We fly FPV racing and filming sessions at our own sites, and our own benches repair the aircraft. We need an FPV quadcopter racing drone that also carries a 360 camera.

1. Carry our modular dual-lens camera without its battery: 100 g, 71.2 x 32.2 mm. The lens half is 26.4 mm thick, the screen half 23 mm. The lens rims are 34.6 mm apart and the lens tips 42.6 mm. It takes 5 V, 1.5 A through the USB-C socket in its end. Its screen must stay readable.
2. The stitched film hides only what lies between the planes of the two lens rims. Aircraft, pack and turning propellers must stay between them.
3. Fly on our four-cell packs: 14.8 V, 1.0 Ah, 75C, 70 x 35 x 23 mm, 115 g, XT60 plug. Packs are changed without tools. At least 5 minutes of mixed flying per pack.
4. Full thrust at least six times the flying weight, with camera and pack.
5. No more than 330 g with the camera, without the pack.
6. Fit a case 380 x 290 x 50 mm inside, propellers on and pack off.
7. Live picture to the pilot's goggles at 500 m in clear sight. The pilot's view must be adjustable from 30 to 40 degrees above the horizon.
8. A broken arm or propeller is changed at the field with one hex key and cutters, without soldering.
9. Outdoor use, in dry weather only.
10. 1,500 aircraft a year, at about EUR 280 each without pack and 360 camera.

We expect a maker with its own moulding, printing, sheet cutting, machining, pressing and electronics assembly, and outside suppliers for castings, coatings, circuit boards, motor parts, cable and fasteners.

---

**What the brief loads onto the frame**

The aircraft may weigh 330 g with the camera. I aim for 294 g, so with the 115 g pack it flies at 409 g, or 4.0 N. Six times that is 24 N, or 6 N per rotor.

The rim planes leave 34.6 mm of height for everything except the lenses. That governs the layout more than strength does.

**Where the camera goes**

| Option | Result |
|---|---|
| On top of the frame | The 42.6 mm camera stands on about 28 mm of plates and boards: 70 mm against a 50 mm case, and the lower lens films the frame |
| Flat, in the middle | It takes the place of the boards, and nothing balances the pack |
| Flat, in the nose, pack on the tail | Chosen: boards sit between them, and the two weights oppose each other |

The camera centre is 43.7 mm ahead of the motors' centre. The pack's front face can reach 25.5 mm behind it, which puts the pack's centre at 60.5 mm. If the rest balances, the centre of mass is (115 x 60.5 - 100 x 43.7) / 409 = 6 mm aft.

The camera lies across the frame, so the nose is 76.8 mm wide. The motors therefore stand 210.4 mm apart across and 135 mm along, a 250 mm diagonal.

**Propeller size**

| Diameter | Result |
|---|---|
| 102 mm | At equal tip speed thrust falls with diameter squared: 7.4 x (102/127)² = 4.8 N each, too little |
| 127 mm | About 7.4 N each at 28,000 rpm (estimate, to be tested); discs on one side clear each other by 8 mm |
| 152 mm | With the same 8 mm gap the aircraft is 160 + 152 = 312 mm long, too long for the case |

**Holding a camera of two thicknesses**

The bay is 26.5 mm between nose and top plates. The 26.4 mm lens half is trapped there, with its bosses in matching windows, so no clamp is needed. Under the thinner half a 2.5 mm foam pad is squeezed to 1.8 mm. It pushes up with about 20 N (estimate), twenty times the camera's weight, and takes up the 0.1 mm of play.

The top plate's screen window is 25 mm long, like the screen; 21.6 mm would hide 3.4 mm of it. That leaves a web 2.4 mm wide and 1.5 mm thick beside the lens window. The pad's push, levered about the lens half's far end, puts 20 x 53 / 37 = 29 N on this web. Over 27 mm, with its ends taken as free to turn, the stress is 29 x 27 / (8 x 0.9 mm³) = 109 MPa, against about 500 MPa for the sheet (estimate). A hard landing on the lower lens loads the web further and is still to be tested. The web takes about half of that force, so some 200 N on the lens would break it (estimate); if landings reach that, the top plate must be thicker.

A small regulator board stands on edge at the camera's end and plugs into its USB-C socket.

**Arms that break one at a time**

A one-piece frame saves screws, but one broken arm scraps it. I use four separate arms, each clamped between the middle and bottom plates by two M2 screws from below. The threads are press nuts fixed in the middle plate, so nobody needs to reach inside.

An arm is 6.8 mm wide and 4 mm thick. At the outer screw's hole, where 7.9 mm of width is left, the stress is 7.4 N x 89 mm / 20.8 mm³ = 32 MPa. Even tripled at the hole's edge, that is a fifth of the sheet's 500 MPa. Stiffness decides. Over 89 mm to the outer screw, carbon-epoxy at 50 GPa gives 7.4 x 89.2³ / (3 x 50,000 x 35.7) = 1.0 mm of bend. Glass-epoxy at about 20 GPa would give 2.5 mm. The stock ordered for arms and plates is therefore 3K twill carbon-epoxy, with fibres along each arm.

**Rotor drives**

| Per rotor | Needed | Given |
|---|---|---|
| Torque at full thrust | 0.059 N m (estimate) | 0.060 N m for seconds, 0.025 lasting |
| Speed | 28,000 rpm | 14.8 V x 3,000 = 44,400 rpm unloaded |
| Current | 0.06 / 0.0032 = 19 A | 35 A controller |

There is no gearing. The stator is 20 x 4 mm with twelve teeth. Fourteen magnets run 0.2 mm outside it in a steel ring with a 1.0 mm wall. Two 3 x 7 x 3 mm bearings sit either side of a step in the base. Rotor thrust passes through a clip and washer to the lower bearing, which bears on that step. The windings are open and cooled by the propeller's air, which dry weather allows.

**Boards, wires and radio**

One board carries the flight controller and all four speed controllers. It floats on silicone grommets on a 25.5 mm square. Its four small sockets have 2, 3, 4 and 5 poles, so no lead fits the wrong one. Motor leads run in a braid on each arm, enter under the ends of the side walls and are soldered from above.

A small deck over the board carries the 350 mW video transmitter. Its antenna sits behind the left rear standoff, where the top plate no longer covers it. The XT60 inlet is at the right rear, facing aft, and its leads are long enough to leave the board floating.

The pilot camera turns between two cheeks, with stops at 25 and 45 degrees.

**Pieces and how they are made**

| Pieces | Material | Process and what it asks |
|---|---|---|
| Plates, walls, arms, deck | carbon-epoxy sheet | routed; rounded inside corners, no mould tools |
| Standoffs | aluminium 6061-T6 | turned, tapped at both ends, anodised |
| Motor base, bell cap | aluminium 7075-T6 | turned, then milled, anodised |
| Rotor ring | free-cutting steel | turned, plated |
| Motor shaft | stainless steel 420 | turned, hardened, ground |
| Propellers, two hands | PA6 | moulded; 1 degree of hub draft, cored hub |
| Camera mount, plug and antenna holders | PA12 | printed; bores reamed to grip the standoffs |
| Camera pad, battery pad | foam, EPDM | die-cut |
| Aerial tubes | PA6 | cut to length |
| Flight controller, camera regulator | FR4 | bare boards bought, parts soldered on by reflow |
| Stators, magnets, bearings, radio units, pilot camera, straps, screws | various | bought |

At 1,500 a year the three holders do not earn three mould tools. The propellers do: 3,000 of each hand a year before spares, with a 0.35 mm trailing edge that nylon fills readily.

**Building and mending it**

1. Fit press nuts, standoffs and board screws to the middle plate. Clamp the arms between the plates.
2. Fit the motors, then sleeve and tie their leads.
3. Set the board on its grommets, push on the plug holder, and solder from above.
4. Add deck, antenna, side walls and pilot camera.
5. Lay in the 360 camera, plug in its regulator and close the top plate with seven screws.
6. Thread the straps and fit the propellers.

To change an arm, remove four motor screws and two arm screws and cut one tie. The motor keeps its soldered leads. A propeller is two screws. All the screws take a 1.3 mm key.

**Check against the brief**

| Need | Verdict |
|---|---|
| 1 Camera carried, powered, screen readable | Carried and powered in flight: met, trapped between plates with a 5 V 1.5 A supply. Carried through a hard landing: not shown. Screen: its whole 25 mm length shows through the window from straight above; reading it outdoors is still to be tested |
| 2 Between the rim planes | Met: rims at 4.0 and 38.6 mm above the lower lens's tip; lowest screw head at 5.4, top of the strap over the pack at 37.5. That leaves 1.1 mm, so a pack thicker than 24 mm would show |
| 3 Pack change without tools | Met: two straps and the plug |
| 3 Five minutes | To be tested: 14.8 Wh / 130 W = 6.8 min to empty, 5.5 with a fifth left |
| 4 Six times weight | To be tested: 4 x 7.4 x (60/76)^(2/3) / 4.0 = 6.3 with the pack's current held to 60 A, as power goes with thrust to the power of 1.5. This takes 14.8 V under load; below 13.7 V it misses six, so measure the pack's sag at 60 A |
| 5 330 g | Met by estimate, 294 g; weigh the first one |
| 6 Case | Met: 337 x 262 x 42.6 mm |
| 7 500 m picture | To be tested |
| 7 View 30 to 40 degrees | Met: 25 to 45 |
| 8 Field repair | Met: one key and cutters, no soldering |
| 9 Dry weather | Met; nothing is sealed |
| 10 Price | Not costed, so EUR 280 isn't shown and the parts list must be priced before release; flat routed sheet, one combined board and printed holders serve it |

Trade-offs I accept, and two points still open:

- The aircraft stands on its lower lens and its tail, because legs would show in the film. Launch it from a soft pad. Open: a landing elsewhere can scratch or break that lens. I have yet to ask you whether you can always land on a pad; if not, it needs a replaceable lens guard.
- Uncapped, full throttle draws 4 x 19 = 76 A. That is just over the pack's 75 A and above the inlet's 60 A rating, and an overheated pack can catch fire. The flight controller therefore caps the pack's current at 60 A, a setting that every board gets before its first flight, spares too. Motor torque has almost no reserve at 76 A either, and full throttle stays for bursts of seconds only.
- The pack overhangs the tray by 19 mm, and the rear motors work slightly harder.
- PA6 propellers soften when damp, and they take up moisture from ordinary air. Open: thrust and strength must be tested on conditioned propellers; if they fall short, the material must change to glass-filled nylon.
- The rear holders may need up to about 100 N to push on (estimate).

design.py (build123d, millimetres) builds the pieces and their assembly, and ends with product, the parts list, where each made piece names the folder of its shop programs. Its other words: bodies: what moves as one, the first standing still; joins: how the copies of a body hold; joints: a tree, each at 0 in the pose drawn; holds_by: the pair that keeps a setting, or hand, or load; stops: copies that meet at the end of a range; cables: drawn only; order: each copy with the way it comes from, and how far; show: about six seconds of the product at work; yearly: how many are made in a year; spec: the ratings, loads, sizes and flows of such a product; drives: what moves each axis; tools: tool points with their payload; balances: it walks, flies, swims or balances; tolerances: datums, sizes and fits that matter, by piece. Part 1 of 2:

FILE: design.py
"""5-inch FPV quadcopter that carries a 360 camera flat between its plates. The nose is toward -y, the aircraft's left toward +x."""
import math

from build123d import *


# ---- Levels of the frame
SHEET = "3K twill carbon-epoxy sheet, 0/90, E 50 GPa or more"  # what is ordered and cut for the frame, with the fibres along each arm
LAMINATE = "phenolic laminate"
PRINTED = "PA12"
PLATE_T, BOTTOM_T, ARM_T = 1.5, 2, 4
STANDOFF_L, STANDOFF_D = 19, 3.5
STANDOFF_THREAD, STANDOFF_DRILLED = 6, 7.2
NOSE_Z = 6.5  # the lower lens is the lowest point, so that stitching hides the aircraft
BOTTOM_Z = NOSE_Z + PLATE_T
ARM_Z = BOTTOM_Z + BOTTOM_T
MID_Z = ARM_Z + ARM_T
BAY_Z = MID_Z + PLATE_T
TOP_Z = BAY_Z + STANDOFF_L
NOSE_STANDOFF_L = TOP_Z - BOTTOM_Z
M2, M2_PITCH, M2_DRILL, M2_CLEAR, M2_CLOSE = 2, 0.4, 1.6, 2.2, 2.1
SINK_D = 4.2  # the heads lie flush
BUTTON_D, BUTTON_H, SUNK_HEAD_D, KEY_AF = 3.8, 1.1, 3.8, 1.3
PRESS_NUT_D, PRESS_NUT_H, PRESS_NUT_SHANK, PRESS_NUT_DEPTH, PRESS_NUT_HOLE = 4.6, 1.2, 3.48, 1.5, 3.4
NUT_AF, NUT_H, LOCK_NUT_H = 4, 1.6, 2.2
ALIGN_UP = (Align.CENTER, Align.CENTER, Align.MIN)
ALIGN_DOWN = (Align.CENTER, Align.CENTER, Align.MAX)


def four(x, y):
    return [(x, -y), (x, y), (-x, y), (-x, -y)]


# ---- Arms: front left, rear left, rear right, front right
MOTOR_X, MOTOR_Y, ARM_ANGLE = 105.2, 67.5, 35
MOTORS = four(MOTOR_X, MOTOR_Y)
ARM_TURNS = (-ARM_ANGLE, ARM_ANGLE, 180 - ARM_ANGLE, 180 + ARM_ANGLE)
ARM_W, ARM_ROOT_W, ARM_L, ARM_CHAMFER = 6.8, 10, 107, 0.4
ARM_OUTER_SCREW = 89.2  # from the motor's axis
ARM_INNER_SCREW = 102
ARM_HALF = [(8.4, 0, 4), (13.3, 5, 1.5), (13.3, 8, 1.5), (10.5, 10.8, 1.5), (7.8, 10.6, 1.5), (3.2, 7.4, 6), (-6.2, 8.4, 2), (-14, ARM_W / 2, 18),
            (-78, ARM_W / 2, 30), (-87, ARM_ROOT_W / 2, 10), (-ARM_L, ARM_ROOT_W / 2, 3)]  # corners (x, y, radius)
MOTOR_PCD, CLIP_RELIEF_D = 12, 7  # four M2 on a 12 mm circle, the mount of 2004 motors


def arm_screw(distance):
    return MOTOR_X - distance * math.cos(math.radians(ARM_ANGLE)), MOTOR_Y - distance * math.sin(math.radians(ARM_ANGLE))


ARM_SCREWS = four(*arm_screw(ARM_OUTER_SCREW)) + four(*arm_screw(ARM_INNER_SCREW))
FRONT_ARM_SCREWS = [p for p in ARM_SCREWS if p[1] < 0]
REAR_ARM_SCREWS = [p for p in ARM_SCREWS if p[1] > 0]

# ---- Plates
POST_X, POST_Y, NOSE_POST_X, NOSE_POST_Y = 28.7, 22, 29.7, -64
POSTS = four(POST_X, POST_Y)
NOSE_POSTS = [(x, NOSE_POST_Y) for x in (NOSE_POST_X, 0, -NOSE_POST_X)]
STACK_PITCH = 25.5  # the 25.5 mm square of whoop-size boards
STACK = four(STACK_PITCH / 2, STACK_PITCH / 2)
BAY_HALF_W, BAY_HALF_L, NOSE_HALF_W, TRAY_HALF_W, TRAY_END = 31.7, 25.5, 38.4, 28, 76.5
HORNS = [(23.7, -86), (-23.7, -86)]
NOSE_HALF = [(16.2, -80.6, 2.5), (20.2, -91.8, 4.6), (27.4, -91.8, 4.6), (NOSE_HALF_W, -58, 8), (NOSE_HALF_W, -27.5, 8)]
TOP_HALF = NOSE_HALF + [(BAY_HALF_W, -19.5, 4), (BAY_HALF_W, BAY_HALF_L, 3.5)]
NOSE_PLATE_HALF = NOSE_HALF + [(34, -21.5, 2), (37.5, -15, 3.5), (21, -3.5, 4)]
BOTTOM_HALF = [(31, -BAY_HALF_L, 4), (39, -15.5, 4.5), (29.5, -8, 4), (29.5, 8, 4), (39, 15.5, 4.5), (TRAY_HALF_W, 30, 14), (TRAY_HALF_W, TRAY_END, 2.5)]
MID_HALF = [(BAY_HALF_W, -BAY_HALF_L, 3), (BAY_HALF_W, -21, 1.3), (38.6, -17, 3.4), (BAY_HALF_W, -10.5, 3),
            (BAY_HALF_W, 10.5, 3), (38.6, 17, 3.4), (BAY_HALF_W, 21, 1.3), (BAY_HALF_W, 24.5, 3),
            (25, 29.5, 3), (18.8, 29.5, 2), (18.8, BAY_HALF_L, 1.2)]
PEG_X, PEG_Y, PEG_D, PEG_HOLE_D = 22.3, 25.8, 2.9, 3.1  # a peg keeps each rear holder from turning on its standoff
CAMERA_Y = -43.7
LENS_WINDOW_X, LENS_WINDOW, LENS_WINDOW_R, LENS_RELIEF_R = 15.3, (35.6, 30.4), 4.5, 16.2
SCREEN_X, SCREEN_WINDOW = -17.4, (25, 27)  # as long as the screen, which leaves a 2.4 mm web beside the lens window
CORE_WINDOW_X, CORE_WINDOW, CORE_WINDOW_R = -19.8, (15, 22), 2
NOSE_WINDOW = [(4.8, -64.2, 2.5), (27, -64.2, 2.5), (21, -74.5, 2.5), (5.4, -74.5, 2.5)]
VENT_W = 2.1
SIDE_VENTS = [(23.6, 31.6), (18.5, 23.6), (13.7, 16), (8.7, 8.2)]  # distance from the centre, length
END_VENTS = [(20.5, 36.6), (15.6, 18.2), (10.7, 8.6)]
CENTRE_VENT, CENTRE_VENT_R = 9.6, 3.2
BELLY_WINDOW = [(-12, -22, 1.2), (12, -22, 1.2), (0, -11, 2)]
TRAY_WINDOWS = [[(-12, 35, 2.2), (12, 35, 2.2), (0, 50, 3)], [(-12, 68.5, 2.2), (0, 55, 3), (12, 68.5, 2.2)],
                *([(side * 14, 42, 2), (side * 14, 62.5, 2), (side * 5.2, 52.3, 2)] for side in (1, -1))]
INNER_SLOT_X, OUTER_SLOT_X, STRAP_SLOT_Y, STRAP_SLOT = 19.5, 25, 57.5, (2.4, 34.5)
TAIL_SLOT_Y, TAIL_SLOT_L = 73.5, 30
MID_WINDOW, MID_WINDOW_R = (17, 30), 4
TAB_L, TOP_TAB_Y, LOW_TAB_Y = 5, 12.7, 6.5
PLAY = 0.25  # of what lies loose between two plates, or in a slot
TAB_SLOT, TAB_SLOT_R = (PLATE_T + PLAY, TAB_L + 1.1), 0.55
WALL_HALF_L, WALL_R, WALL_RECESS = 18.6, 0.55, (7, 1.6)
LEAD_NOTCH_Y, LEAD_NOTCH_H = 10.5, 5.4
WALL_VENT_W = 1.6
WALL_VENTS = [(-8.8, 15, 11), (8.8, 15, 11), (0, 11.4, 22.6), (0, 7.8, 22.6), (-6.1, 4.2, 5.8), (6.1, 4.2, 5.8)]  # middle, height, length
WALL_PORT_Y, WALL_PORT_Z, WALL_PORT = 15.5, 8.9, (3.2, 3.6)  # passes a JST SHR-02V-S plug, 2.8 x 3.0

# ---- Motor: outrunner 2004, 3000 rpm/V, 12 teeth and 14 magnets; heights are above the arm
MOTOR_H, BELL_D = 11.3, 24.6
FOOT_D, FOOT_T, FOOT_SCOOP_AT, FOOT_SCOOP_R = 16.4, 2.3, 8.6, 3.6
STATOR_D, STATOR_H, STATOR_Z, STATOR_BORE, SHOULDER_D = 20, 4, 3.7, 8.6, 9.8
TEETH, TOOTH_W, YOKE_R, SHOE_T, SLOT_MOUTH, COIL_RISE = 12, 1.7, 5.4, 0.7, 1.3, 1.1
BEARING_BORE, BEARING_D, BEARING_W, BEARING_STEP_D = 3, 7, 3, 6  # 683
BEARING_SEAT_D = BEARING_D - 0.01  # a light press, which leaves the bearing its play; the step and the clip keep the rings in
TUBE_TOP = STATOR_Z + STATOR_H
BOND = 0.04  # play of a bonded seat, on the diameter
WASHER_D, WASHER_T, WASHER_BORE = 4.3, 0.3, 3.1
CLIP_GROOVE_D, CLIP_D, CLIP_T = 2.3, 6, 0.6  # DIN 6799
END_PLAY = 0.15
RING_Z, RING_H, RING_BORE, RING_LEAD, RING_MOUTH = 2.9, 5.6, 22.6, 0.2, (0.15, 0.5)  # its wall carries the magnets' flux from pole to pole
RING_PRESS = 0.04  # the ring is pressed over the cap's spigot and fingers, with retaining compound
MAGNETS, MAGNET_W, MAGNET_H, AIR_GAP = 14, 3.7, 4.2, 0.2
FINGER_Z, POCKET_W = 5.8, MAGNET_W + 0.1  # the cap's fingers space the magnets and key them to it
HUB_Z, SPIGOT_Z, RIM_Z, SEAT_D = TUBE_TOP + WASHER_T, 7.8, 9.4, 9.2
RECESS_Z, RECESS_R = 9.1, 10.4  # room for the coils under the spokes
SPOKE_W, SPOKE_ANGLE, WINDOW_IN, WINDOW_R, NOTCH_Z = 1.6, 16, 5.5, 0.8, 9
NECK_D, NECK_PRESS, SHAFT_END = 2, 0.01, -2.1  # a light press with retaining compound, which leaves the hub elastic
PILOT_D, PILOT_L, PROP_SCREW_PITCH = 1.5, 3.2, 5  # the T-mount of small propellers

# ---- Propeller 5125, three blades
PROP_PLASTIC = "PA6"
PROP_D, PROP_PITCH, BLADES = 127, 63.5, 3
PROP_HUB_D, PROP_HUB_H, PROP_DRAFT = 10.6, 5.5, 1
PILOT_HOLE_D, PROP_HOLE_D = 1.6, 2.15
BLADE = [(3.6, 2.9, 2.9, 2.3), (7, 3.6, 3.6, 2.2), (11.5, 4.9, 4.8, 1.9), (18, 6.4, 5.6, 1.6), (25, 6.9, 5.6, 1.35), (32, 6.5, 5.2, 1.2), (40, 5.8, 4.6, 1.1),
         (48, 5, 4, 1.05), (55, 4.2, 3.4, 0.95), (59.5, 3.6, 3, 0.9), (62, 2.6, 2.85, 0.85), (PROP_D / 2 - 0.1, 0.6, 2.75, 0.8)]  # radius, to the leading edge, to the trailing edge, thickness
AEROFOIL = [(0, 0), (0.02, 0.39), (0.08, 0.72), (0.18, 0.94), (0.3, 1), (0.5, 0.88), (0.75, 0.53), (1, 0)]  # share of the chord from the nose, share of the thickness: NACA four-digit
CAMBER, TRAILING_EDGE = 0.015, 0.35  # 7.4 N of thrust for 0.06 N m at 28,000 rpm
BLADE_Z, BLADE_RISE, ROOT_SLOPE = 2.3, 5.4, 0.5
HUB_POCKET_AT, HUB_POCKET_D, HUB_POCKET_DEPTH = 2.9, 2.2, 4  # cored from below
ROTOR_TURNS = (148, 96, 325.5, 153)
ROTOR_NAMES = ("front left rotor", "rear left rotor", "rear right rotor", "front right rotor")

# ---- Leads on the arms, measured from the motor's axis
LEAD_D, LEAD_PITCH, LEAD_Z = 1.5, 1.52, 1.3  # 20 AWG
SPLICE_END, BRAID_START, BRAID_END, TIE_AT = 8.2, 23, 77.5, 52
SHRINK, BRAID, SLEEVE_WALL = (5.4, 2.5), (5.8, 3.2), 0.35
TIE_W, TIE_T, TIE_HEAD = 2.5, 0.9, (4.2, 3.4, 4.4)

# ---- Board stack
GROMMET_D, GROMMET_WAIST, GROMMET_FLANGE = 4.8, 3, 2
FC_SIZE, FC_T, FC_CORNER = (46, 44), 1.6, 6
FC_Z = BAY_Z + NUT_H + GROMMET_FLANGE
FC_TOP = FC_Z + FC_T
SPACER_D, SPACER_L = 4, 2.5
DECK_Z, DECK_T = FC_TOP + GROMMET_FLANGE + SPACER_L, 1
DECK_TOP = DECK_Z + DECK_T
DECK_HALF = [(10.1, -7.2, 3), (10.1, -15.6, 2), (15.6, -15.6, 2), (15.6, 15.6, 2), (10.1, 15.6, 2), (10.1, 7.2, 3)]  # it leaves the capacitor and all wire pads free from above
PHASE_X, PHASE_YS = 21, (3.2, 8.6, 14)
BATTERY_PADS = {"minus": (18, 18.8), "plus": (11.6, 18.8)}  # at the far end from the inlet, so that the pair between them is long and slack
SUPPLY_D = 3  # 14 AWG
PLUG_Y, PLUG_H = -19, 3.6
PLUGS = {"regulator": -12.9, "camera": -6.4, "transmitter": 1.1, "receiver": 9.6}  # JST SH sockets along the front edge
PLUG_POLES = {"regulator": 2, "camera": 3, "transmitter": 4, "receiver": 5}  # no two alike, so that each lead fits its own socket only
CAMERA_LEAD_X = -4.8  # the pilot camera's wires pass between the foam pad and the lens module
VTX_SIZE, VTX_TURN = (18, 14), 45
RECEIVER_SIZE = (10.6, 18)  # on the bottom plate, under the middle plate's window
CAPACITOR_AT, CAPACITOR_D, CAPACITOR_L, CAPACITOR_PITCH = (-5.25, 12.25), 8, 11.5, 3.5  # stands on the controller
TAPE_T, MODULE_T = 0.8, 0.8

# ---- Holders, aerials and straps
SLEEVE_D, SLEEVE_BORE, SLEEVE_LEAD = 6.4, STANDOFF_D - 0.05, 0.4  # reamed after printing, tight on the standoffs
SLEEVE_LAND, SLEEVE_RELIEF_D = 2, 3.6  # the rear holders grip by a short land at the top, so that a hand pushes them on in the frame
SLEEVE_RELIEF_L = STANDOFF_L - PLAY - SLEEVE_LEAD - SLEEVE_LAND
XT60_X, XT60_Y, XT60_Z, XT60_SIZE, XT60_PINS, XT60_CUP = -23.8, 25.5, BAY_Z + 9, (8.1, 15.6, 15.6), 7.2, (4, 4)  # XT60 male: thickness, length, height; pin pitch; solder cups
XT60_POLES = {"minus": XT60_Z + XT60_PINS / 2, "plus": XT60_Z - XT60_PINS / 2}  # an XT60's bevelled end, which is up, is minus; its square end is plus
HOLDER_W, HOLDER_H, HOLDER_BEVEL, HOLDER_END, HOLDER_BACK = 11.4, 18, 3.5, 40.5, 1.4  # its crown stands as high as the XT60 needs above the middle plate
PACK_LEAD = 0.6  # chamfer on both holders, which stand 36.6 apart for a pack 35 wide
ANTENNA_X, ANTENNA_Y, ANTENNA_Z, ANTENNA_TILT = 24.8, 35.5, BAY_Z + 11.1, 25
ANTENNA_D, ANTENNA_L, BARREL_D, BARREL_L, ANTENNA_PROUD = 10, 9, 12.6, 11.5, 0.6
BARREL_BORE, RIB_D, RIB_CRUSH = 10.4, 1.2, 0.15  # three ribs in the barrel give way to the antenna
COAX_HOLE_D = 3.8  # passes the U.FL plug
AERIAL_D, AERIAL_BORE, AERIAL_X, AERIAL_L, AERIAL_SWEEP = 2.5, 1.5, 22, 66.5, 2
AERIAL_Z = BAY_Z + AERIAL_D / 2
AERIAL_CAP_D, AERIAL_CAP_BORE, AERIAL_CAP_L, AERIAL_CAP_END = 4.4, 2.3, 12.5, 2
AERIAL_TIE_X, AERIAL_TIE_Y, AERIAL_TIE_SLOT = 25.3, 1.75, (3.5, 1.6)
STRAP_W, STRAP_T, FRONT_STRAP_Y, REAR_STRAP_Y, STRAP_RISE = 13, 1, 50.3, 67.3, 11
STRAP_HEAD, STRAP_TAIL = (-1, 16.5, 16.6), (5, 15, 11)  # from x, to x, width
BATTERY_PAD_Y, BATTERY_PAD_T = 51.7, 1.5
BATTERY_PAD_HALF = [(14.5, -20, 2), (14.5, -12.2, 1), (17.2, -12.2, 1), (17.2, 20, 2)]

# ---- Cameras
CAMERA_T, CAMERA_W, CAMERA_HALF_L, CAMERA_SEAM, CAMERA_R = 23, 32.2, 35.6, -3.4, 2
LENS_BODY_T, LENS_BODY_R = 26.4, 1  # the lens module is thicker than the core: its shoulders lie between the plates, its bosses in both windows
CAMERA_Z = TOP_Z - LENS_BODY_T / 2
LATCH_L, LATCH_NECK, LATCH_HEAD, LATCH_T = 5, 14, 18, 10  # the connector and latch between the two modules
LENS_X, LENS_D, LENS_SEAT, LENS_COLLAR_D = 14.8, 20.4, 17.3, 24
LENS_BOSS_PLAY, LENS_RIDGE = 0.3, (2.7, 23)
SCREEN, SCREEN_T = (25, 26), 0.5
PAD_T, PAD_X, PAD, PAD_R = 2.5, -19.3, (25.4, 29.5), 3.5  # microcellular urethane foam under the core, squeezed to 1.8: about 20 N take up the lens module's play
USB_SHELL, USB_IN, USB_COLLAR, USB_Y, USB_GRIP = (8.25, 2.4), 6.5, 1.7, -48, 0.02  # USB Type-C plug
USB_LEGS, USB_LEG_D, USB_LEG_HOLE_D = four(4, 1.9), 0.8, 1  # the shell's legs are soldered through the board
REGULATOR_SIZE, REGULATOR_T, REGULATOR_Y, REGULATOR_Z = (28, 9), 1, -41.5, BOTTOM_Z + 16
REGULATOR_X = -CAMERA_HALF_L - USB_COLLAR
PILOT_AT, PILOT_W, PILOT_BODY, PILOT_LENS_D, PILOT_LENS_L = (8, -75, BOTTOM_Z + 8.8), 14, (5, 12), 8.6, 12  # 14 mm nano camera, M2 side holes
TILT_LOW, TILT_HIGH, STOP_REACH, STOP_W = 25, 45, (5.5, 3), 2.1
MOUNT_H, MOUNT_WEB, CHEEK_T, CHEEK_R, GUSSET_H = 18, 2, 1.8, 3.6, 8
CHEEK_PORT_Y, CHEEK_PORT = -69.3, (4, 3.6)  # way for the camera's wires


def rounded_outline(corners):
    """A face from corners (x, y, radius)."""
    with BuildSketch(mode=Mode.PRIVATE) as sketch:
        turning = sum(a[0] * b[1] - a[1] * b[0] for a, b in zip(corners, corners[1:] + corners[:1]))
        Polygon(*[c[:2] for c in (corners if turning > 0 else corners[::-1])], align=None)
        for x, y, radius in corners:
            if radius:
                fillet(sketch.vertices().sort_by_distance((x, y, 0))[0], radius)
    return sketch.sketch


def flipped(corners):
    return [(-x, y, radius) for x, y, radius in reversed(corners)]


def symmetric(half):
    return rounded_outline(half + flipped(half))


def nose_openings():
    """What the top and nose plates share: the lens window and two small windows."""
    with BuildSketch(mode=Mode.PRIVATE) as sketch:
        with Locations((LENS_WINDOW_X, CAMERA_Y)):
            RectangleRounded(*LENS_WINDOW, LENS_WINDOW_R)
            Circle(LENS_RELIEF_R)
        fillet(sketch.vertices().filter_by(lambda v: abs(v.X - LENS_WINDOW_X) < LENS_RELIEF_R / 2), 6)
        add(rounded_outline(NOSE_WINDOW))
        add(rounded_outline(flipped(NOSE_WINDOW)))
    return sketch.sketch


# ================================================================ Frame

def make_top_plate():
    with BuildPart() as plate:
        with BuildSketch():
            add(symmetric(TOP_HALF))
            add(nose_openings(), mode=Mode.SUBTRACT)
            with Locations((SCREEN_X, CAMERA_Y)):
                RectangleRounded(*SCREEN_WINDOW, 1.5, mode=Mode.SUBTRACT)
            RectangleRounded(CENTRE_VENT, CENTRE_VENT, CENTRE_VENT_R, mode=Mode.SUBTRACT)
            for x, length in SIDE_VENTS:
                with Locations((x, 0), (-x, 0)):
                    SlotOverall(length, VENT_W, rotation=90, mode=Mode.SUBTRACT)
            for y, length in END_VENTS:
                with Locations((0, y), (0, -y)):
                    SlotOverall(length, VENT_W, mode=Mode.SUBTRACT)
            with Locations(four(POST_X, TOP_TAB_Y)):
                RectangleRounded(*TAB_SLOT, TAB_SLOT_R, mode=Mode.SUBTRACT)
        extrude(amount=PLATE_T)
        with Locations([(x, y, PLATE_T) for x, y in POSTS + NOSE_POSTS + STACK + HORNS]):
            CounterSinkHole(M2_CLEAR / 2, SINK_D / 2, counter_sink_angle=90)
    return plate.part


def make_nose_plate():
    with BuildPart() as plate:
        with BuildSketch():
            add(symmetric(NOSE_PLATE_HALF))
            add(nose_openings(), mode=Mode.SUBTRACT)
            add(rounded_outline(BELLY_WINDOW), mode=Mode.SUBTRACT)
            with Locations((CORE_WINDOW_X, CAMERA_Y)):
                RectangleRounded(*CORE_WINDOW, CORE_WINDOW_R, mode=Mode.SUBTRACT)
        extrude(amount=PLATE_T)
        with Locations(NOSE_POSTS + FRONT_ARM_SCREWS + HORNS):
            Hole(M2_CLEAR / 2)
    return plate.part


def make_bottom_plate():
    with BuildPart() as plate:
        with BuildSketch():
            add(symmetric(BOTTOM_HALF))
            for window in (BELLY_WINDOW, [(x, -y, r) for x, y, r in BELLY_WINDOW], *TRAY_WINDOWS):
                add(rounded_outline(window), mode=Mode.SUBTRACT)
            with Locations([(side * x, STRAP_SLOT_Y) for x in (INNER_SLOT_X, OUTER_SLOT_X) for side in (1, -1)]):
                RectangleRounded(*STRAP_SLOT, 0.8, mode=Mode.SUBTRACT)
            with Locations((0, TAIL_SLOT_Y)):
                SlotOverall(TAIL_SLOT_L, VENT_W, mode=Mode.SUBTRACT)
        extrude(amount=BOTTOM_T)
        with Locations(ARM_SCREWS):
            Hole(M2_CLEAR / 2)
    return plate.part


def make_middle_plate():
    with BuildPart() as plate:
        with BuildSketch():
            add(symmetric(MID_HALF))
            RectangleRounded(*MID_WINDOW, MID_WINDOW_R, mode=Mode.SUBTRACT)
            with Locations(four(POST_X, LOW_TAB_Y)):
                RectangleRounded(*TAB_SLOT, TAB_SLOT_R, mode=Mode.SUBTRACT)
            with Locations(four(AERIAL_TIE_X, AERIAL_TIE_Y)):
                RectangleRounded(*AERIAL_TIE_SLOT, TAB_SLOT_R, mode=Mode.SUBTRACT)
        extrude(amount=PLATE_T)
        with Locations(STACK):
            Hole(M2_CLEAR / 2)
        with Locations([Pos(x, y) * Rot(180, 0, 0) for x, y in POSTS]):  # flush underneath, where the arms lie
            CounterSinkHole(M2_CLEAR / 2, SINK_D / 2, counter_sink_angle=90)
        with Locations((PEG_X, PEG_Y), (-PEG_X, PEG_Y)):
            Hole(PEG_HOLE_D / 2)
        with Locations(ARM_SCREWS):
            Hole(PRESS_NUT_HOLE / 2)
    return plate.part


def make_arm():
    with BuildPart() as arm:
        with BuildSketch():
            add(rounded_outline(ARM_HALF + [(x, -y, r) for x, y, r in ARM_HALF[:0:-1]]))
        extrude(amount=ARM_T)
        chamfer(arm.edges().group_by(Axis.Z)[-1], ARM_CHAMFER)
        Hole(CLIP_RELIEF_D / 2)
        with PolarLocations(MOTOR_PCD / 2, 4, 45):
            Hole(M2_CLEAR / 2)
        with Locations((-ARM_OUTER_SCREW, 0), (-ARM_INNER_SCREW, 0)):  # the screws locate the arm
            Hole(M2_CLOSE / 2)
    return arm.part


def make_side_wall():
    """Drawn flat: x along the aircraft, y up from the middle plate."""
    tab, notch, height = PLATE_T - 0.1, (AERIAL_D + PLAY) / 2, STANDOFF_L - PLAY
    low, top = [(y - TAB_L / 2, y + TAB_L / 2) for y in (LOW_TAB_Y, TOP_TAB_Y)]
    with BuildPart() as wall:
        with BuildSketch():
            add(symmetric([(notch, 2 * notch, 1.2), (notch, 0, 0), (low[0], 0, 0), (low[0], -tab, 0.4), (low[1], -tab, 0.4), (low[1], 0, 0), (LEAD_NOTCH_Y, 0, 0),
                           (LEAD_NOTCH_Y, LEAD_NOTCH_H, 1.5), (WALL_HALF_L, LEAD_NOTCH_H, 1), (WALL_HALF_L, height, 0.5), (top[1], height, WALL_R),
                           (top[1], STANDOFF_L + tab, 0.4), (top[0], STANDOFF_L + tab, 0.4), (top[0], height, WALL_R),
                           (WALL_RECESS[0], height, 0.5), (WALL_RECESS[0] - 1, STANDOFF_L - WALL_RECESS[1], 1)]))
            with Locations([(side * (x + way * 0.4), 0.4) for side in (1, -1) for x, way in zip(low, (-1, 1))]):
                Circle(0.6, mode=Mode.SUBTRACT)  # dog-bones let the wall seat beside its tabs
            for x, y, length in WALL_VENTS:
                with Locations((x, y)):
                    SlotOverall(length, WALL_VENT_W, mode=Mode.SUBTRACT)
            with Locations((WALL_PORT_Y, WALL_PORT_Z), (-WALL_PORT_Y, WALL_PORT_Z)):
                RectangleRounded(*WALL_PORT, WALL_R, mode=Mode.SUBTRACT)
        extrude(amount=PLATE_T)
    return wall.part


def make_radio_deck():
    with BuildPart() as deck:
        with BuildSketch():
            add(symmetric(DECK_HALF))
        extrude(amount=DECK_T)
        with Locations(STACK):
            Hole(M2_CLEAR / 2)
    return deck.part


def standoff(length):
    with BuildPart() as post:
        Cylinder(STANDOFF_D / 2, length, align=ALIGN_UP)
        chamfer(post.edges().filter_by(GeomType.CIRCLE), 0.15)
        with Locations(Plane.XY.offset(length), Plane.YX):
            Hole(M2 / 2, STANDOFF_THREAD)
            Hole(M2_DRILL / 2, STANDOFF_DRILLED)
    return post.part


def make_standoff():
    return standoff(STANDOFF_L)


def make_nose_standoff():
    return standoff(NOSE_STANDOFF_L)


# ================================================================ Motor and propeller

def make_motor_base():
    tube = (STATOR_BORE - BOND) / 2
    seat, step, lead = BEARING_SEAT_D / 2, BEARING_STEP_D / 2, 0.2
    with BuildPart() as base:
        with BuildSketch(Plane.XZ):
            Polygon((seat + lead, 0), (FOOT_D / 2, 0), (FOOT_D / 2, FOOT_T), (SHOULDER_D / 2, FOOT_T), (SHOULDER_D / 2, STATOR_Z), (tube, STATOR_Z), (tube, TUBE_TOP - lead),
                    (tube - lead, TUBE_TOP), (seat + lead, TUBE_TOP), (seat, TUBE_TOP - lead), (seat, TUBE_TOP - BEARING_W), (step, TUBE_TOP - BEARING_W),
                    (step, BEARING_W), (seat, BEARING_W), (seat, lead), align=None)
        revolve(axis=Axis.Z)
        with PolarLocations(FOOT_SCOOP_AT, 4):
            Cylinder(FOOT_SCOOP_R, FOOT_T, align=ALIGN_UP, mode=Mode.SUBTRACT)
        with PolarLocations(MOTOR_PCD / 2, 4, 45):
            Cylinder(M2 / 2, FOOT_T, align=ALIGN_UP, mode=Mode.SUBTRACT)
    return base.part


def make_stator_core():
    with BuildPart() as core:
        with BuildSketch(Plane.XY.offset(STATOR_Z)):
            Circle(STATOR_D / 2)
            Circle(STATOR_D / 2 - SHOE_T, mode=Mode.SUBTRACT)
            with PolarLocations(STATOR_D / 2, TEETH, 180 / TEETH):
                Rectangle(4 * SHOE_T, SLOT_MOUTH, mode=Mode.SUBTRACT)
            with PolarLocations((STATOR_D - SHOE_T) / 4, TEETH):
                Rectangle((STATOR_D - SHOE_T) / 2, TOOTH_W)
            Circle(YOKE_R)
            Circle(STATOR_BORE / 2, mode=Mode.SUBTRACT)
        extrude(amount=STATOR_H)
    return core.part


def make_stator_winding():
    inner, outer, middle = YOKE_R + 0.2, STATOR_D / 2 - SHOE_T - 0.3, STATOR_Z + STATOR_H / 2
    with BuildPart() as coil:
        for radius, width in ((inner, 2.7), (outer, 4.2)):
            with BuildSketch(Plane.YZ.offset(radius)):
                with Locations((0, middle)):
                    RectangleRounded(width, STATOR_H + 2 * COIL_RISE, 1.2)
        loft()
        with Locations((0, 0, middle)):
            Box(STATOR_D, TOOTH_W, STATOR_H, mode=Mode.SUBTRACT)
    with BuildPart() as winding:
        with PolarLocations(0, TEETH):
            add(coil.part)
        with BuildSketch(Plane.XY.offset(STATOR_Z - COIL_RISE + 0.1)):  # links from coil to coil
            Circle(inner + 0.8)
            Circle(inner - 0.2, mode=Mode.SUBTRACT)
        extrude(amount=0.7)
        with Locations((1 - SPLICE_END, 0, LEAD_Z - LEAD_D / 2)):  # the three leads' splices
            Box(2, 3 * LEAD_PITCH, 2.25, align=ALIGN_UP)
    return winding.part


def cap_windows():
    """One of the four wide windows and one of the four narrow notches between the cap's spokes."""
    def wedge(half_angle, start, end):
        half = lambda x: x * math.tan(math.radians(half_angle)) - SPOKE_W / 2 / math.cos(math.radians(half_angle))
        return [(start, -half(start)), (end, -half(end)), (end, half(end)), (start, half(start))]
    with BuildSketch(mode=Mode.PRIVATE) as wide:
        Polygon(*wedge(45 - SPOKE_ANGLE, WINDOW_IN, BELL_D / 2), align=None)
        Circle(RECESS_R - 0.2, mode=Mode.INTERSECT)
        fillet(wide.vertices(), WINDOW_R)
    with BuildSketch(mode=Mode.PRIVATE) as narrow:
        Polygon(*wedge(SPOKE_ANGLE, WINDOW_IN + 0.3, BELL_D / 2 + 2), align=None)
        fillet(narrow.vertices(), WINDOW_R)
    return wide.sketch, narrow.sketch


def make_bell_cap():
    spigot = (RING_BORE + RING_PRESS) / 2
    wide, narrow = cap_windows()
    with BuildPart() as cap:
        with BuildSketch(Plane.XZ):
            Polygon((NECK_D / 2, HUB_Z), (SEAT_D / 2, HUB_Z), (SEAT_D / 2, RECESS_Z), (RECESS_R, RECESS_Z), (RECESS_R, FINGER_Z), (spigot, FINGER_Z), (spigot, RING_Z + RING_H),
                    (BELL_D / 2, RING_Z + RING_H), (BELL_D / 2, RIM_Z), (SEAT_D / 2, MOTOR_H), (NECK_D / 2, MOTOR_H), align=None)
        revolve(axis=Axis.Z)
        with BuildSketch(Plane.XY.offset(SPIGOT_Z)):
            with PolarLocations(RECESS_R, MAGNETS):
                Rectangle(3, POCKET_W)
        extrude(amount=FINGER_Z - SPIGOT_Z, mode=Mode.SUBTRACT)
        with BuildSketch(Plane.XY.offset(NOTCH_Z)):
            with PolarLocations(0, 4, 45):
                add(wide)
            with PolarLocations(0, 4):
                add(narrow)
        extrude(amount=MOTOR_H - NOTCH_Z, mode=Mode.SUBTRACT)
        with GridLocations(PROP_SCREW_PITCH, 0, 2, 1):
            Hole(M2 / 2, 2 * MOTOR_H)
    return cap.part


def make_rotor_ring():
    bore, top = RING_BORE / 2, RING_Z + RING_H
    with BuildPart() as ring:
        with BuildSketch(Plane.XZ):  # lead-ins for the cap above and for the magnets below
            Polygon((bore + RING_MOUTH[0], RING_Z), (BELL_D / 2, RING_Z), (BELL_D / 2, top), (bore + RING_LEAD, top), (bore, top - RING_LEAD), (bore, RING_Z + RING_MOUTH[1]), align=None)
        revolve(axis=Axis.Z)
    return ring.part


def make_magnet():
    with BuildPart() as magnet:
        with BuildSketch(Plane.XY.offset(SPIGOT_Z)):
            Circle((RING_BORE - BOND) / 2)
            Circle(STATOR_D / 2 + AIR_GAP, mode=Mode.SUBTRACT)
            Rectangle(RING_BORE, MAGNET_W, align=(Align.MIN, Align.CENTER), mode=Mode.INTERSECT)
        extrude(amount=-MAGNET_H)
    return magnet.part


CLIP_Z = -WASHER_T - END_PLAY - CLIP_T
SHAFT_D = BEARING_BORE - 0.005


def make_motor_shaft():
    journal, groove, neck, pilot, lead = SHAFT_D / 2, CLIP_GROOVE_D / 2, (NECK_D + NECK_PRESS) / 2, PILOT_D / 2, 0.15
    tip, neck_top, groove_top = MOTOR_H + PILOT_L, MOTOR_H - 0.1, CLIP_Z + CLIP_T + 0.05
    with BuildPart() as shaft:
        with BuildSketch(Plane.XZ):
            Polygon((0, SHAFT_END), (journal - lead, SHAFT_END), (journal, SHAFT_END + lead), (journal, CLIP_Z), (groove, CLIP_Z), (groove, groove_top), (journal, groove_top),
                    (journal, HUB_Z), (neck, HUB_Z), (neck, neck_top - (neck - pilot)), (pilot, neck_top), (pilot, tip - lead), (pilot - lead, tip), (0, tip), align=None)
        revolve(axis=Axis.Z)
    return shaft.part


def ring(outside, bore, height):
    with BuildPart() as body:
        Cylinder(outside / 2, height, align=ALIGN_UP)
        Hole(bore / 2)
    return body.part


def make_thrust_washer():
    return ring(WASHER_D, WASHER_BORE, WASHER_T)


def make_bearing_inner_ring():
    return ring(4.3, BEARING_BORE, BEARING_W)


def make_bearing_outer_ring():
    return ring(BEARING_D, 4.4, BEARING_W)


def make_e_clip():
    with BuildPart() as clip:
        with BuildSketch():
            Circle(CLIP_D / 2)
            Circle(CLIP_GROOVE_D / 2, mode=Mode.SUBTRACT)
            Polygon((0, -0.97), (CLIP_D / 2, -1.3), (CLIP_D / 2, 1.3), (0, 0.97), align=None, mode=Mode.SUBTRACT)
        extrude(amount=CLIP_T)
    return clip.part


def mean_line(station, hand, along):
    """A point of the blade's cambered mean line, from 0 at the nose to 1 at the tail; hand 1 turns anticlockwise seen from above."""
    radius, ahead, behind, _ = station
    chord = ahead + behind
    y, slope = ahead - along * chord, min(PROP_PITCH / (2 * math.pi * radius), ROOT_SLOPE, BLADE_RISE / chord)
    return Vector(radius, hand * y, BLADE_Z + slope * y + 4 * CAMBER * chord * along * (1 - along))


def blade_section(station, hand):
    """The aerofoil: from the tail along the back, round the nose, and along the face to the tail."""
    def skin(along, share, side):
        land = TRAILING_EDGE * along
        return mean_line(station, hand, along) + Vector(0, 0, side * (land + (station[3] - land) * share) / 2)
    rows = [(*row, 1) for row in AEROFOIL[:0:-1]] + [(*row, -1) for row in AEROFOIL]
    points = [skin(*row) for row in rows]
    outline = Edge.make_spline(points, parameters=[-side * math.sqrt(along) for along, _, side in rows])
    return Face(Wire([outline, Edge.make_line(points[-1], points[0])]))


def propeller(hand):
    with BuildPart() as blade:
        loft([blade_section(station, hand) for station in BLADE])
    with BuildPart() as prop:
        Cone(PROP_HUB_D / 2, PROP_HUB_D / 2 - PROP_HUB_H * math.tan(math.radians(PROP_DRAFT)), PROP_HUB_H, align=ALIGN_UP)
        fillet(prop.edges().sort_by(Axis.Z)[-1], 0.4)
        with PolarLocations(0, BLADES):
            add(blade.part)
        Hole(PILOT_HOLE_D / 2)
        with GridLocations(PROP_SCREW_PITCH, 0, 2, 1):
            Hole(PROP_HOLE_D / 2)
        with GridLocations(0, 2 * HUB_POCKET_AT, 1, 2):
            Cone(HUB_POCKET_D / 2, HUB_POCKET_D / 2 - 0.1, HUB_POCKET_DEPTH, align=ALIGN_UP, mode=Mode.SUBTRACT)
    return prop.part


def make_propeller_ccw():
    return propeller(1)


def make_propeller_cw():
    return propeller(-1)


# ================================================================ Printed holders and pads

ANTENNA_PLANE = Plane((ANTENNA_X, ANTENNA_Y, ANTENNA_Z), x_dir=(1, 0, 0), z_dir=(0, math.cos(math.radians(ANTENNA_TILT)), math.sin(math.radians(ANTENNA_TILT))))


def post_bore(x, y, height, relief=0):
    """A sleeve's bore, with a lead-in at each end; relief: how far up it runs clear of the standoff."""
    bore, mouth = SLEEVE_BORE / 2, SLEEVE_BORE / 2 + SLEEVE_LEAD
    with BuildPart(mode=Mode.PRIVATE) as room:
        with BuildSketch(Plane.XZ):
            Polygon((0, 0), (mouth, 0), (bore, SLEEVE_LEAD), (bore, height - SLEEVE_LEAD), (mouth, height), (0, height), align=None)
        revolve(axis=Axis.Z)
        if relief:
            Cylinder(SLEEVE_RELIEF_D / 2, relief, align=ALIGN_UP)
    return Pos(x, y) * room.part


def peg(x):
    with BuildPart(mode=Mode.PRIVATE) as pin:
        with Locations((x, PEG_Y)):
            Cylinder(PEG_D / 2, PLATE_T + 0.5, align=ALIGN_DOWN)
        chamfer(pin.edges().sort_by(Axis.Z)[0], SLEEVE_LEAD)
    return pin.part


def xt60_section(grow):
    thick, _, high = XT60_SIZE
    half, top = thick / 2 + grow, high / 2 + grow
    return symmetric([(half, -top, 0.6), (half, top - 2.4, 0.6), (half - 2.4, top, 0.6)])


def make_plug_holder():
    """Origin on the middle plate's top face, at the aircraft's centre."""
    height, centre = STANDOFF_L - PLAY, XT60_Z - BAY_Z
    mouth = Plane((XT60_X, HOLDER_END, centre), x_dir=(1, 0, 0), z_dir=(0, -1, 0))
    with BuildPart() as holder:
        with BuildSketch(mouth):
            add(symmetric([(HOLDER_W / 2, -centre, 0), (HOLDER_W / 2, HOLDER_H - centre - HOLDER_BEVEL, 1.5), (HOLDER_W / 2 - HOLDER_BEVEL, HOLDER_H - centre, 1.5)]))
        extrude(amount=HOLDER_END - XT60_Y + HOLDER_BACK)
        chamfer(holder.edges().group_by(Axis.Y)[-1].group_by(Axis.X)[-1], PACK_LEAD)
        with Locations((-POST_X, POST_Y)):
            Cylinder(SLEEVE_D / 2, height, align=ALIGN_UP)
        with Locations((XT60_X - HOLDER_W / 2 + 2.1, POST_Y + SLEEVE_D / 2)):
            Box(4, 3, HOLDER_H - HOLDER_BEVEL - 0.5, align=ALIGN_UP)
        add(peg(-PEG_X))
        with BuildSketch(mouth):
            add(xt60_section(PLAY / 2))
        extrude(amount=HOLDER_END - XT60_Y, mode=Mode.SUBTRACT)
        with BuildSketch(mouth):  # the cups pass here with their leads already soldered on; the sleeve's wall insulates them from the standoff
            with Locations((-XT60_CUP[0] / 2 - PLAY, 0)):
                RectangleRounded((XT60_CUP[0] + XT60_SIZE[0]) / 2 + PLAY, XT60_PINS + XT60_CUP[0] + 2 * PLAY, XT60_CUP[0] / 2, align=(Align.MIN, Align.CENTER))
        extrude(amount=HOLDER_END - XT60_Y + XT60_CUP[1] + PLAY, mode=Mode.SUBTRACT)
        add(post_bore(-POST_X, POST_Y, height, relief=SLEEVE_RELIEF_L), mode=Mode.SUBTRACT)
    return holder.part


def make_antenna_holder():
    """Origin as for the plug holder."""
    height = STANDOFF_L - PLAY
    mouth = Plane(ANTENNA_PLANE.origin - Vector(0, 0, BAY_Z), x_dir=(1, 0, 0), z_dir=ANTENNA_PLANE.z_dir).offset(-ANTENNA_PROUD)
    with BuildPart() as holder:
        with Locations(mouth):
            Cylinder(BARREL_D / 2, BARREL_L, align=ALIGN_DOWN)
        chamfer(holder.edges().filter_by(GeomType.CIRCLE).sort_by(Axis.Y)[-1], PACK_LEAD / 2)
        with BuildSketch(Plane.YZ.offset(ANTENNA_X)):  # keel under the barrel
            Polygon((POST_Y + 2, 0), (ANTENNA_Y - 3, 0), (ANTENNA_Y + 0.5, 6.6), (POST_Y + 2, 5), align=None)
        extrude(amount=4.5, both=True)
        with Locations((POST_X, POST_Y)):
            Cylinder(SLEEVE_D / 2, height, align=ALIGN_UP)
        with Locations((POST_X - 0.8, POST_Y + SLEEVE_D / 2 + 0.4)):
            Box(3, 3.6, 9, align=ALIGN_UP)
        add(peg(PEG_X))
        with Locations(mouth):
            Cylinder(BARREL_BORE / 2, ANTENNA_L - ANTENNA_PROUD, align=ALIGN_DOWN, mode=Mode.SUBTRACT)
            with Locations((0, 0, -1)), PolarLocations((ANTENNA_D + RIB_D) / 2 - RIB_CRUSH, 3, 90):
                Cylinder(RIB_D / 2, ANTENNA_L - 1, align=ALIGN_DOWN)
            Cylinder(COAX_HOLE_D / 2, BARREL_L + 1.4, align=ALIGN_DOWN, mode=Mode.SUBTRACT)
        add(post_bore(POST_X, POST_Y, height, relief=SLEEVE_RELIEF_L), mode=Mode.SUBTRACT)
    return holder.part

def make_camera_mount():
    """Origin on the nose plate's top face, at the aircraft's centre."""
    x, y, z = PILOT_AT[0], PILOT_AT[1], PILOT_AT[2] - BOTTOM_Z
    cheeks = [x - PILOT_W / 2 - CHEEK_T, x + PILOT_W / 2]

    def back(tilt, height):
        """A point on the camera's back at that tilt."""
        spot = Vector(PILOT_BODY[0] / 2, height).rotate(Axis.Z, -tilt)
        return y + spot.X, z + spot.Y

    low, high = [back(TILT_LOW, -reach) for reach in STOP_REACH], [back(TILT_HIGH, reach) for reach in STOP_REACH]
    hollow = (y + PILOT_BODY[0] / 2 + 1, z - 2)
    with BuildPart() as mount:
        with Locations(NOSE_POSTS[:2]):  # the sleeves reach the top plate, which keeps the mount down
            Cylinder(SLEEVE_D / 2, NOSE_STANDOFF_L - PLAY, align=ALIGN_UP)
        with BuildSketch():
            with Locations((NOSE_POST_X / 2, NOSE_POST_Y)):
                Rectangle(NOSE_POST_X, MOUNT_WEB)
        extrude(amount=MOUNT_H)
        with BuildSketch(*[Plane.YZ.offset(c) for c in cheeks]):
            add(rounded_outline([(NOSE_POST_Y, 0, 0), (NOSE_POST_Y, MOUNT_H, 0), (y + 4, MOUNT_H, 2), (y - CHEEK_R, z + 2.5, CHEEK_R), (y - CHEEK_R, z - 2.5, CHEEK_R), (y + 1.5, 0, 0)]))
        extrude(amount=CHEEK_T)
        with BuildSketch():
            Polygon((cheeks[1] + 1, NOSE_POST_Y), (cheeks[1] + 1, y + 1.5), (NOSE_POST_X - 2, NOSE_POST_Y), align=None)
        extrude(amount=GUSSET_H)
        with BuildSketch(Plane.YZ.offset(cheeks[1])):  # the camera's back meets this rib at both ends of its tilt
            Polygon((low[0][0], 0), (NOSE_POST_Y, 0), (NOSE_POST_Y, high[0][1]), *high, hollow, *low[::-1], align=None)
        extrude(amount=-STOP_W)
        with BuildSketch(Plane.YZ.offset(x)):
            with Locations((y, z)):
                Circle(M2_CLEAR / 2)
        extrude(amount=PILOT_W, both=True, mode=Mode.SUBTRACT)
        with Locations((cheeks[0] + CHEEK_T / 2, CHEEK_PORT_Y)):
            Box(CHEEK_T, *CHEEK_PORT, align=ALIGN_UP, mode=Mode.SUBTRACT)
        for post in NOSE_POSTS[:2]:
            add(post_bore(*post, NOSE_STANDOFF_L - PLAY), mode=Mode.SUBTRACT)
    return mount.part


def make_camera_pad():
    with BuildPart() as pad:
        with BuildSketch():
            RectangleRounded(*PAD, PAD_R)
            with Locations((CORE_WINDOW_X - PAD_X, 0)):
                RectangleRounded(*CORE_WINDOW, CORE_WINDOW_R, mode=Mode.SUBTRACT)
        extrude(amount=PAD_T)
    return pad.part


def make_battery_pad():
    with BuildPart() as pad:
        with BuildSketch():
            add(symmetric(BATTERY_PAD_HALF))
            for window in TRAY_WINDOWS:
                add(rounded_outline([(x, y - BATTERY_PAD_Y, r) for x, y, r in window]), mode=Mode.SUBTRACT)
        extrude(amount=BATTERY_PAD_T)
    return pad.part


def make_aerial_tube():
    return ring(AERIAL_D, AERIAL_BORE, AERIAL_L)


# ================================================================ Boards and radio

def make_flight_controller():
    with BuildPart() as board:
        with BuildSketch():
            RectangleRounded(*FC_SIZE, FC_CORNER)
        extrude(amount=FC_T)
        with Locations(STACK):
            Hole(GROMMET_WAIST / 2)
    return board.part


def make_camera_regulator():
    with BuildPart() as board:
        with BuildSketch():
            RectangleRounded(*REGULATOR_SIZE, 1)
        extrude(amount=REGULATOR_T)
        with Locations((USB_Y - REGULATOR_Y, 0)), Locations(USB_LEGS):
            Hole(USB_LEG_HOLE_D / 2)
    return board.part


def make_usb_plug():
    with BuildPart() as plug:
        with BuildSketch():
            RectangleRounded(USB_SHELL[0] + 1, USB_SHELL[1] + 2.6, 0.6)
        extrude(amount=-USB_COLLAR)
        with Locations(USB_LEGS):
            Cylinder(USB_LEG_D / 2, REGULATOR_T, align=ALIGN_UP)
        with BuildSketch():
            SlotOverall(*USB_SHELL)
        extrude(amount=-USB_COLLAR - USB_IN)
    return plug.part


def make_grommet():
    with BuildPart() as grommet:
        Cylinder(GROMMET_WAIST / 2, FC_T, align=ALIGN_UP)
        with Locations((0, 0, -GROMMET_FLANGE), (0, 0, FC_T)):
            Cylinder(GROMMET_D / 2, GROMMET_FLANGE, align=ALIGN_UP)
        Hole(M2 / 2 + 0.05)
    return grommet.part


def make_stack_spacer():
    return ring(SPACER_D, M2_CLEAR, SPACER_L)


def make_video_transmitter():
    with BuildPart() as module:
        Box(VTX_SIZE[0] - 2, VTX_SIZE[1] - 2, TAPE_T, align=ALIGN_UP)
        with Locations((0, 0, TAPE_T)):
            Box(*VTX_SIZE, MODULE_T, align=ALIGN_UP)
        with Locations((0, 0, TAPE_T + MODULE_T)):
            Box(10, 11, 1.8, align=ALIGN_UP)  # screening can
            with Locations((7.2, 0)):
                Cylinder(1.1, 1.8, align=ALIGN_UP)  # U.FL socket with its plug
            with Locations((-7.3, 0)):
                Box(3.2, 6, 2.4, align=ALIGN_UP)  # four-pole socket
    return module.part


def make_receiver():
    with BuildPart() as module:
        Box(RECEIVER_SIZE[0] - 2, RECEIVER_SIZE[1] - 2, TAPE_T, align=ALIGN_UP)
        with Locations((0, 0, TAPE_T)):
            Box(*RECEIVER_SIZE, 3, align=ALIGN_UP)
        fillet(module.edges().filter_by(Axis.Y).group_by(Axis.Z)[-1], 1)
    return module.part


def make_capacitor():
    with BuildPart() as can:
        Cylinder(CAPACITOR_D / 2, CAPACITOR_L, align=ALIGN_UP)
        fillet(can.edges().filter_by(GeomType.CIRCLE), 0.6)
    return can.part


def make_video_antenna():
    with BuildPart() as antenna:
        Cylinder(ANTENNA_D / 2, ANTENNA_L, align=ALIGN_DOWN)
        fillet(antenna.edges().sort_by(Axis.Z)[-1], 0.6)
        Cylinder(ANTENNA_D / 2 - 1.6, 0.2, align=ALIGN_DOWN, mode=Mode.SUBTRACT)
    return antenna.part


def make_xt60_housing():
    with BuildPart() as housing:
        extrude(xt60_section(0), amount=-XT60_SIZE[1], dir=(0, 0, 1))
        with BuildSketch(Plane.XY.offset(-XT60_SIZE[1])):
            add(xt60_section(-0.7))
        extrude(amount=8, mode=Mode.SUBTRACT)
        with GridLocations(0, XT60_PINS, 1, 2):
            Hole(1.75)
    return housing.part


def make_xt60_pin():
    with BuildPart() as pin:
        Cylinder(1.75, XT60_SIZE[1] - 1, align=ALIGN_DOWN)
        fillet(pin.edges().sort_by(Axis.Z)[0], 1)
        Cylinder(XT60_CUP[0] / 2, XT60_CUP[1], align=ALIGN_UP)
        with Locations((0, 0, 1 - XT60_SIZE[1])):
            Box(0.4, 4, 5, align=ALIGN_UP, mode=Mode.SUBTRACT)
    return pin.part


# ================================================================ Cameras

def make_pilot_camera():
    """Origin on the tilt axis; it looks toward -y."""
    with BuildPart() as body:
        Box(PILOT_W, *PILOT_BODY)
        fillet(body.edges().filter_by(Axis.Y), 2)
        with Locations(Plane.YZ.offset(PILOT_W / 2), Plane.ZY.offset(PILOT_W / 2)):
            Hole(M2 / 2, 3.2)
    return body.part


def make_pilot_camera_lens():
    front, r = PILOT_LENS_L, PILOT_LENS_D / 2
    with BuildPart() as lens:
        with BuildSketch():
            Polygon((0, -PILOT_BODY[0] / 2), (0, 0.2 - front), (1.4, 0.4 - front), (2, 0.9 - front), (r - 0.6, 0.4 - front), (r - 0.4, -front), (r, 0.4 - front), (r, 4.2 - front),
                    (3.5, 4.6 - front), (3.5, 6 - front), (r, 6 - front), (r, -PILOT_BODY[0] / 2), align=None)
        revolve(axis=Axis.Y)
    return lens.part


def make_pilot_camera_socket():
    with BuildPart() as socket:
        with Locations((0, PILOT_BODY[0] / 2, PILOT_BODY[1] / 2)):
            Box(9, 3.8, 5, align=(Align.CENTER, Align.MIN, Align.MAX))
        chamfer(socket.edges().filter_by(Axis.X).group_by(Axis.Y)[-1], 0.4)
    return socket.part


def camera_block(start, end, thick, radius):
    with BuildPart(mode=Mode.PRIVATE) as block:
        Box(2 * CAMERA_HALF_L, CAMERA_W, thick)
        fillet(block.edges().filter_by(Axis.Z), 5)
        fillet(block.edges().filter_by(Plane.XY), radius)
        with Locations(((start + end) / 2, 0)):
            Box(end - start, 2 * CAMERA_W, 2 * thick, mode=Mode.INTERSECT)
    return block.part


def camera_latch():
    with BuildPart(mode=Mode.PRIVATE) as latch:
        with BuildSketch():
            Polygon((CAMERA_SEAM, -LATCH_NECK / 2), (CAMERA_SEAM, LATCH_NECK / 2), (CAMERA_SEAM - LATCH_L, LATCH_HEAD / 2), (CAMERA_SEAM - LATCH_L, -LATCH_HEAD / 2), align=None)
        extrude(amount=LATCH_T / 2, both=True)
    return latch.part


def make_camera_core():
    """Origin in the middle of the joined camera."""
    with BuildPart() as core:
        add(camera_block(-CAMERA_HALF_L - 1, CAMERA_SEAM, CAMERA_T, CAMERA_R))
        add(camera_latch(), mode=Mode.SUBTRACT)
        with BuildSketch(Plane.XY.offset(CAMERA_T / 2)):
            with Locations((SCREEN_X, 0)):
                RectangleRounded(*SCREEN, 1.5)
        extrude(amount=-SCREEN_T, mode=Mode.SUBTRACT)
        with BuildSketch(Plane.XZ.offset(CAMERA_W / 2)):  # shutter and power buttons
            with Locations((-23, 0), (-11, 0)):
                RectangleRounded(8, 9, 2.5)
        extrude(amount=0.4)
        with BuildSketch(Plane.YZ.offset(-CAMERA_HALF_L)):
            with Locations((USB_Y - CAMERA_Y, REGULATOR_Z - CAMERA_Z)):
                SlotOverall(USB_SHELL[0], USB_SHELL[1] - USB_GRIP)
        extrude(amount=USB_IN + 0.2, mode=Mode.SUBTRACT)
        with Locations((-CAMERA_HALF_L, 0, -5.5)):  # card slot
            Box(3, 12, 2, mode=Mode.SUBTRACT)
    return core.part


def make_camera_screen():
    with BuildPart() as screen:
        with BuildSketch():
            RectangleRounded(*SCREEN, 1.5)
        extrude(amount=-SCREEN_T)
    return screen.part


def make_camera_lens_module():
    face, length, width = LENS_BODY_T / 2, *(size - 2 * LENS_BOSS_PLAY for size in LENS_WINDOW)
    start, collar = LENS_WINDOW_X - length / 2, LENS_SEAT - 0.8
    with BuildPart(mode=Mode.PRIVATE) as boss:  # its roof rises to the lens's collar
        with BuildSketch(Plane.XY.offset(face - LENS_BODY_R)):
            with Locations((start, 0)):
                RectangleRounded(length - LENS_RIDGE[0] - 0.8, width, LENS_WINDOW_R, align=(Align.MIN, Align.CENTER))
        extrude(amount=LENS_SEAT)
        with BuildSketch(Plane.XZ.shift_origin((LENS_X, 0, 0))):
            Polygon((0, 0), (LENS_COLLAR_D, 0), (LENS_COLLAR_D, face + PLATE_T - 0.3), (LENS_COLLAR_D / 2, collar), (LENS_D / 2 + 0.4, LENS_SEAT), (0, LENS_SEAT), align=None)
        revolve(axis=Axis((LENS_X, 0, 0), (0, 0, 1)), mode=Mode.INTERSECT)
    with BuildPart(mode=Mode.PRIVATE) as ridge:
        with Locations((start + length, 0, face - LENS_BODY_R)):
            Box(*LENS_RIDGE, LENS_BODY_R + PLATE_T, align=(Align.MAX, Align.CENTER, Align.MIN))
        chamfer(ridge.edges().filter_by(Axis.Z).group_by(Axis.X)[-1], 0.6)
        fillet(ridge.edges().filter_by(Axis.Y).group_by(Axis.Z)[-1].sort_by(Axis.X)[0], 1.2)
    with BuildPart() as module:
        add(camera_block(CAMERA_SEAM, CAMERA_HALF_L + 1, LENS_BODY_T, LENS_BODY_R))
        add([boss.part, ridge.part, camera_latch()])
        split(bisect_by=Plane.XY)
        mirror(about=Plane.XY)
    return module.part


def make_camera_lens():
    height = CAMERA_Z - LENS_SEAT
    with BuildPart() as lens:
        with BuildSketch(Plane.XZ):
            with BuildLine():
                Polyline((0, height), (0, 0), (LENS_D / 2, 0))
                TangentArc((0, height), (LENS_D / 2, 0), tangent=(1, 0))
            make_face()
        revolve(axis=Axis.Z)
        with BuildSketch(Plane.XY.offset(height)):  # the front element's stepped rim
            for radius in (3.4, 6.2):
                add(Circle(radius + 0.4, mode=Mode.PRIVATE) - Circle(radius, mode=Mode.PRIVATE))
        extrude(amount=-height * 0.6, mode=Mode.SUBTRACT)
    return lens.part


# ================================================================ Sleeves, ties, straps and screws

def sleeve(section, start, end):
    with BuildPart() as tube:
        with BuildSketch(Plane.YZ.offset(-end)):
            with Locations((0, section[1] / 2)):
                SlotOverall(*section)
                SlotOverall(section[0] - 2 * SLEEVE_WALL, section[1] - 2 * SLEEVE_WALL, mode=Mode.SUBTRACT)
        extrude(amount=end - start)
    return tube.part


def make_braid():
    return sleeve(BRAID, BRAID_START, BRAID_END)


def make_shrink_tube():
    return sleeve(SHRINK, SPLICE_END + 0.4, BRAID_START)


def make_arm_tie():
    """Round the arm and its braid; origin on the arm's top face."""
    half, top = ARM_W / 2, BRAID[1]
    with BuildPart() as tie:
        with BuildSketch(Plane.YZ):
            add(symmetric([(half + TIE_T, -ARM_T - TIE_T, TIE_T), (half + TIE_T, top + TIE_T, 2.2 + TIE_T)]))
            add(symmetric([(half, -ARM_T, 0), (half, top, 2.2)]), mode=Mode.SUBTRACT)
        extrude(amount=TIE_W / 2, both=True)
        with Locations((0, half + 0.2, 1)):
            Box(*TIE_HEAD, align=(Align.CENTER, Align.MIN, Align.CENTER))
            Box(TIE_W - 0.4, TIE_HEAD[1] + 1.5, TIE_T, align=(Align.CENTER, Align.MIN, Align.CENTER))  # the cut tail
    return tie.part


def make_aerial_tie():
    """Round the tube and through the middle plate, with its head underneath; origin on the tube's axis."""
    half, under = AERIAL_D / 2, -AERIAL_D / 2 - PLATE_T
    with BuildPart() as tie:
        with BuildSketch(Plane.YZ):
            for grow, mode in ((TIE_T, Mode.ADD), (0, Mode.SUBTRACT)):
                add(symmetric([(half + grow, under - grow, 0), (half + grow, half + grow, half + grow - 0.05)]), mode=mode)
        extrude(amount=TIE_W / 2, both=True)
        with Locations((0, 0, under)):
            Box(TIE_HEAD[0], TIE_HEAD[2], TIE_HEAD[1], align=ALIGN_DOWN)
    return tie.part


def make_aerial_cap():
    with BuildPart() as cap:
        Cylinder(AERIAL_CAP_D / 2, AERIAL_CAP_L, align=ALIGN_DOWN)
        fillet(cap.edges().sort_by(Axis.Z)[-1], AERIAL_CAP_D / 2 - 0.2)
        with Locations((0, 0, -AERIAL_CAP_END)):
            Cylinder(AERIAL_CAP_BORE / 2, AERIAL_CAP_L, align=ALIGN_DOWN, mode=Mode.SUBTRACT)
    return cap.part


def battery_strap(slot_x):
    """A closed loop under the tray and up through a pair of slots; origin on the tray's underside."""
    inside, spring = slot_x - STRAP_SLOT[0] / 2, BOTTOM_T + 3

    def loop(grow):
        with BuildSketch(mode=Mode.PRIVATE) as sketch:
            with BuildLine():
                Polyline((-inside - grow, spring), (-inside - grow, -grow), (inside + grow, -grow), (inside + grow, spring))
                EllipticalCenterArc((0, spring), inside + grow, STRAP_RISE + grow, start_angle=0, arc_size=180)
            make_face()
            if grow:
                fillet(sketch.vertices().group_by(Axis.Y)[0], grow)
        return sketch.sketch

    def layer(count, start, end, width):
        with BuildPart(mode=Mode.PRIVATE) as patch:
            with BuildSketch(Plane.XZ):
                add(loop(count * STRAP_T))
            extrude(amount=width, both=True)
            with BuildSketch(Plane.XY.offset(spring)):
                with Locations(((start + end) / 2, 0)):
                    RectangleRounded(end - start, width, 4)
            extrude(amount=2 * STRAP_RISE, mode=Mode.INTERSECT)
        return patch.part

    with BuildPart() as strap:
        with BuildSketch(Plane.XZ):
            add(loop(STRAP_T))
        extrude(amount=STRAP_W / 2, both=True)
        add(layer(2, *STRAP_HEAD))  # the wide head
        add(layer(3, *STRAP_TAIL))  # the tail comes up through its slot and lies hook on loop
        with BuildSketch(Plane.XZ):
            add(loop(0))
        extrude(amount=STRAP_W, both=True, mode=Mode.SUBTRACT)
    return strap.part
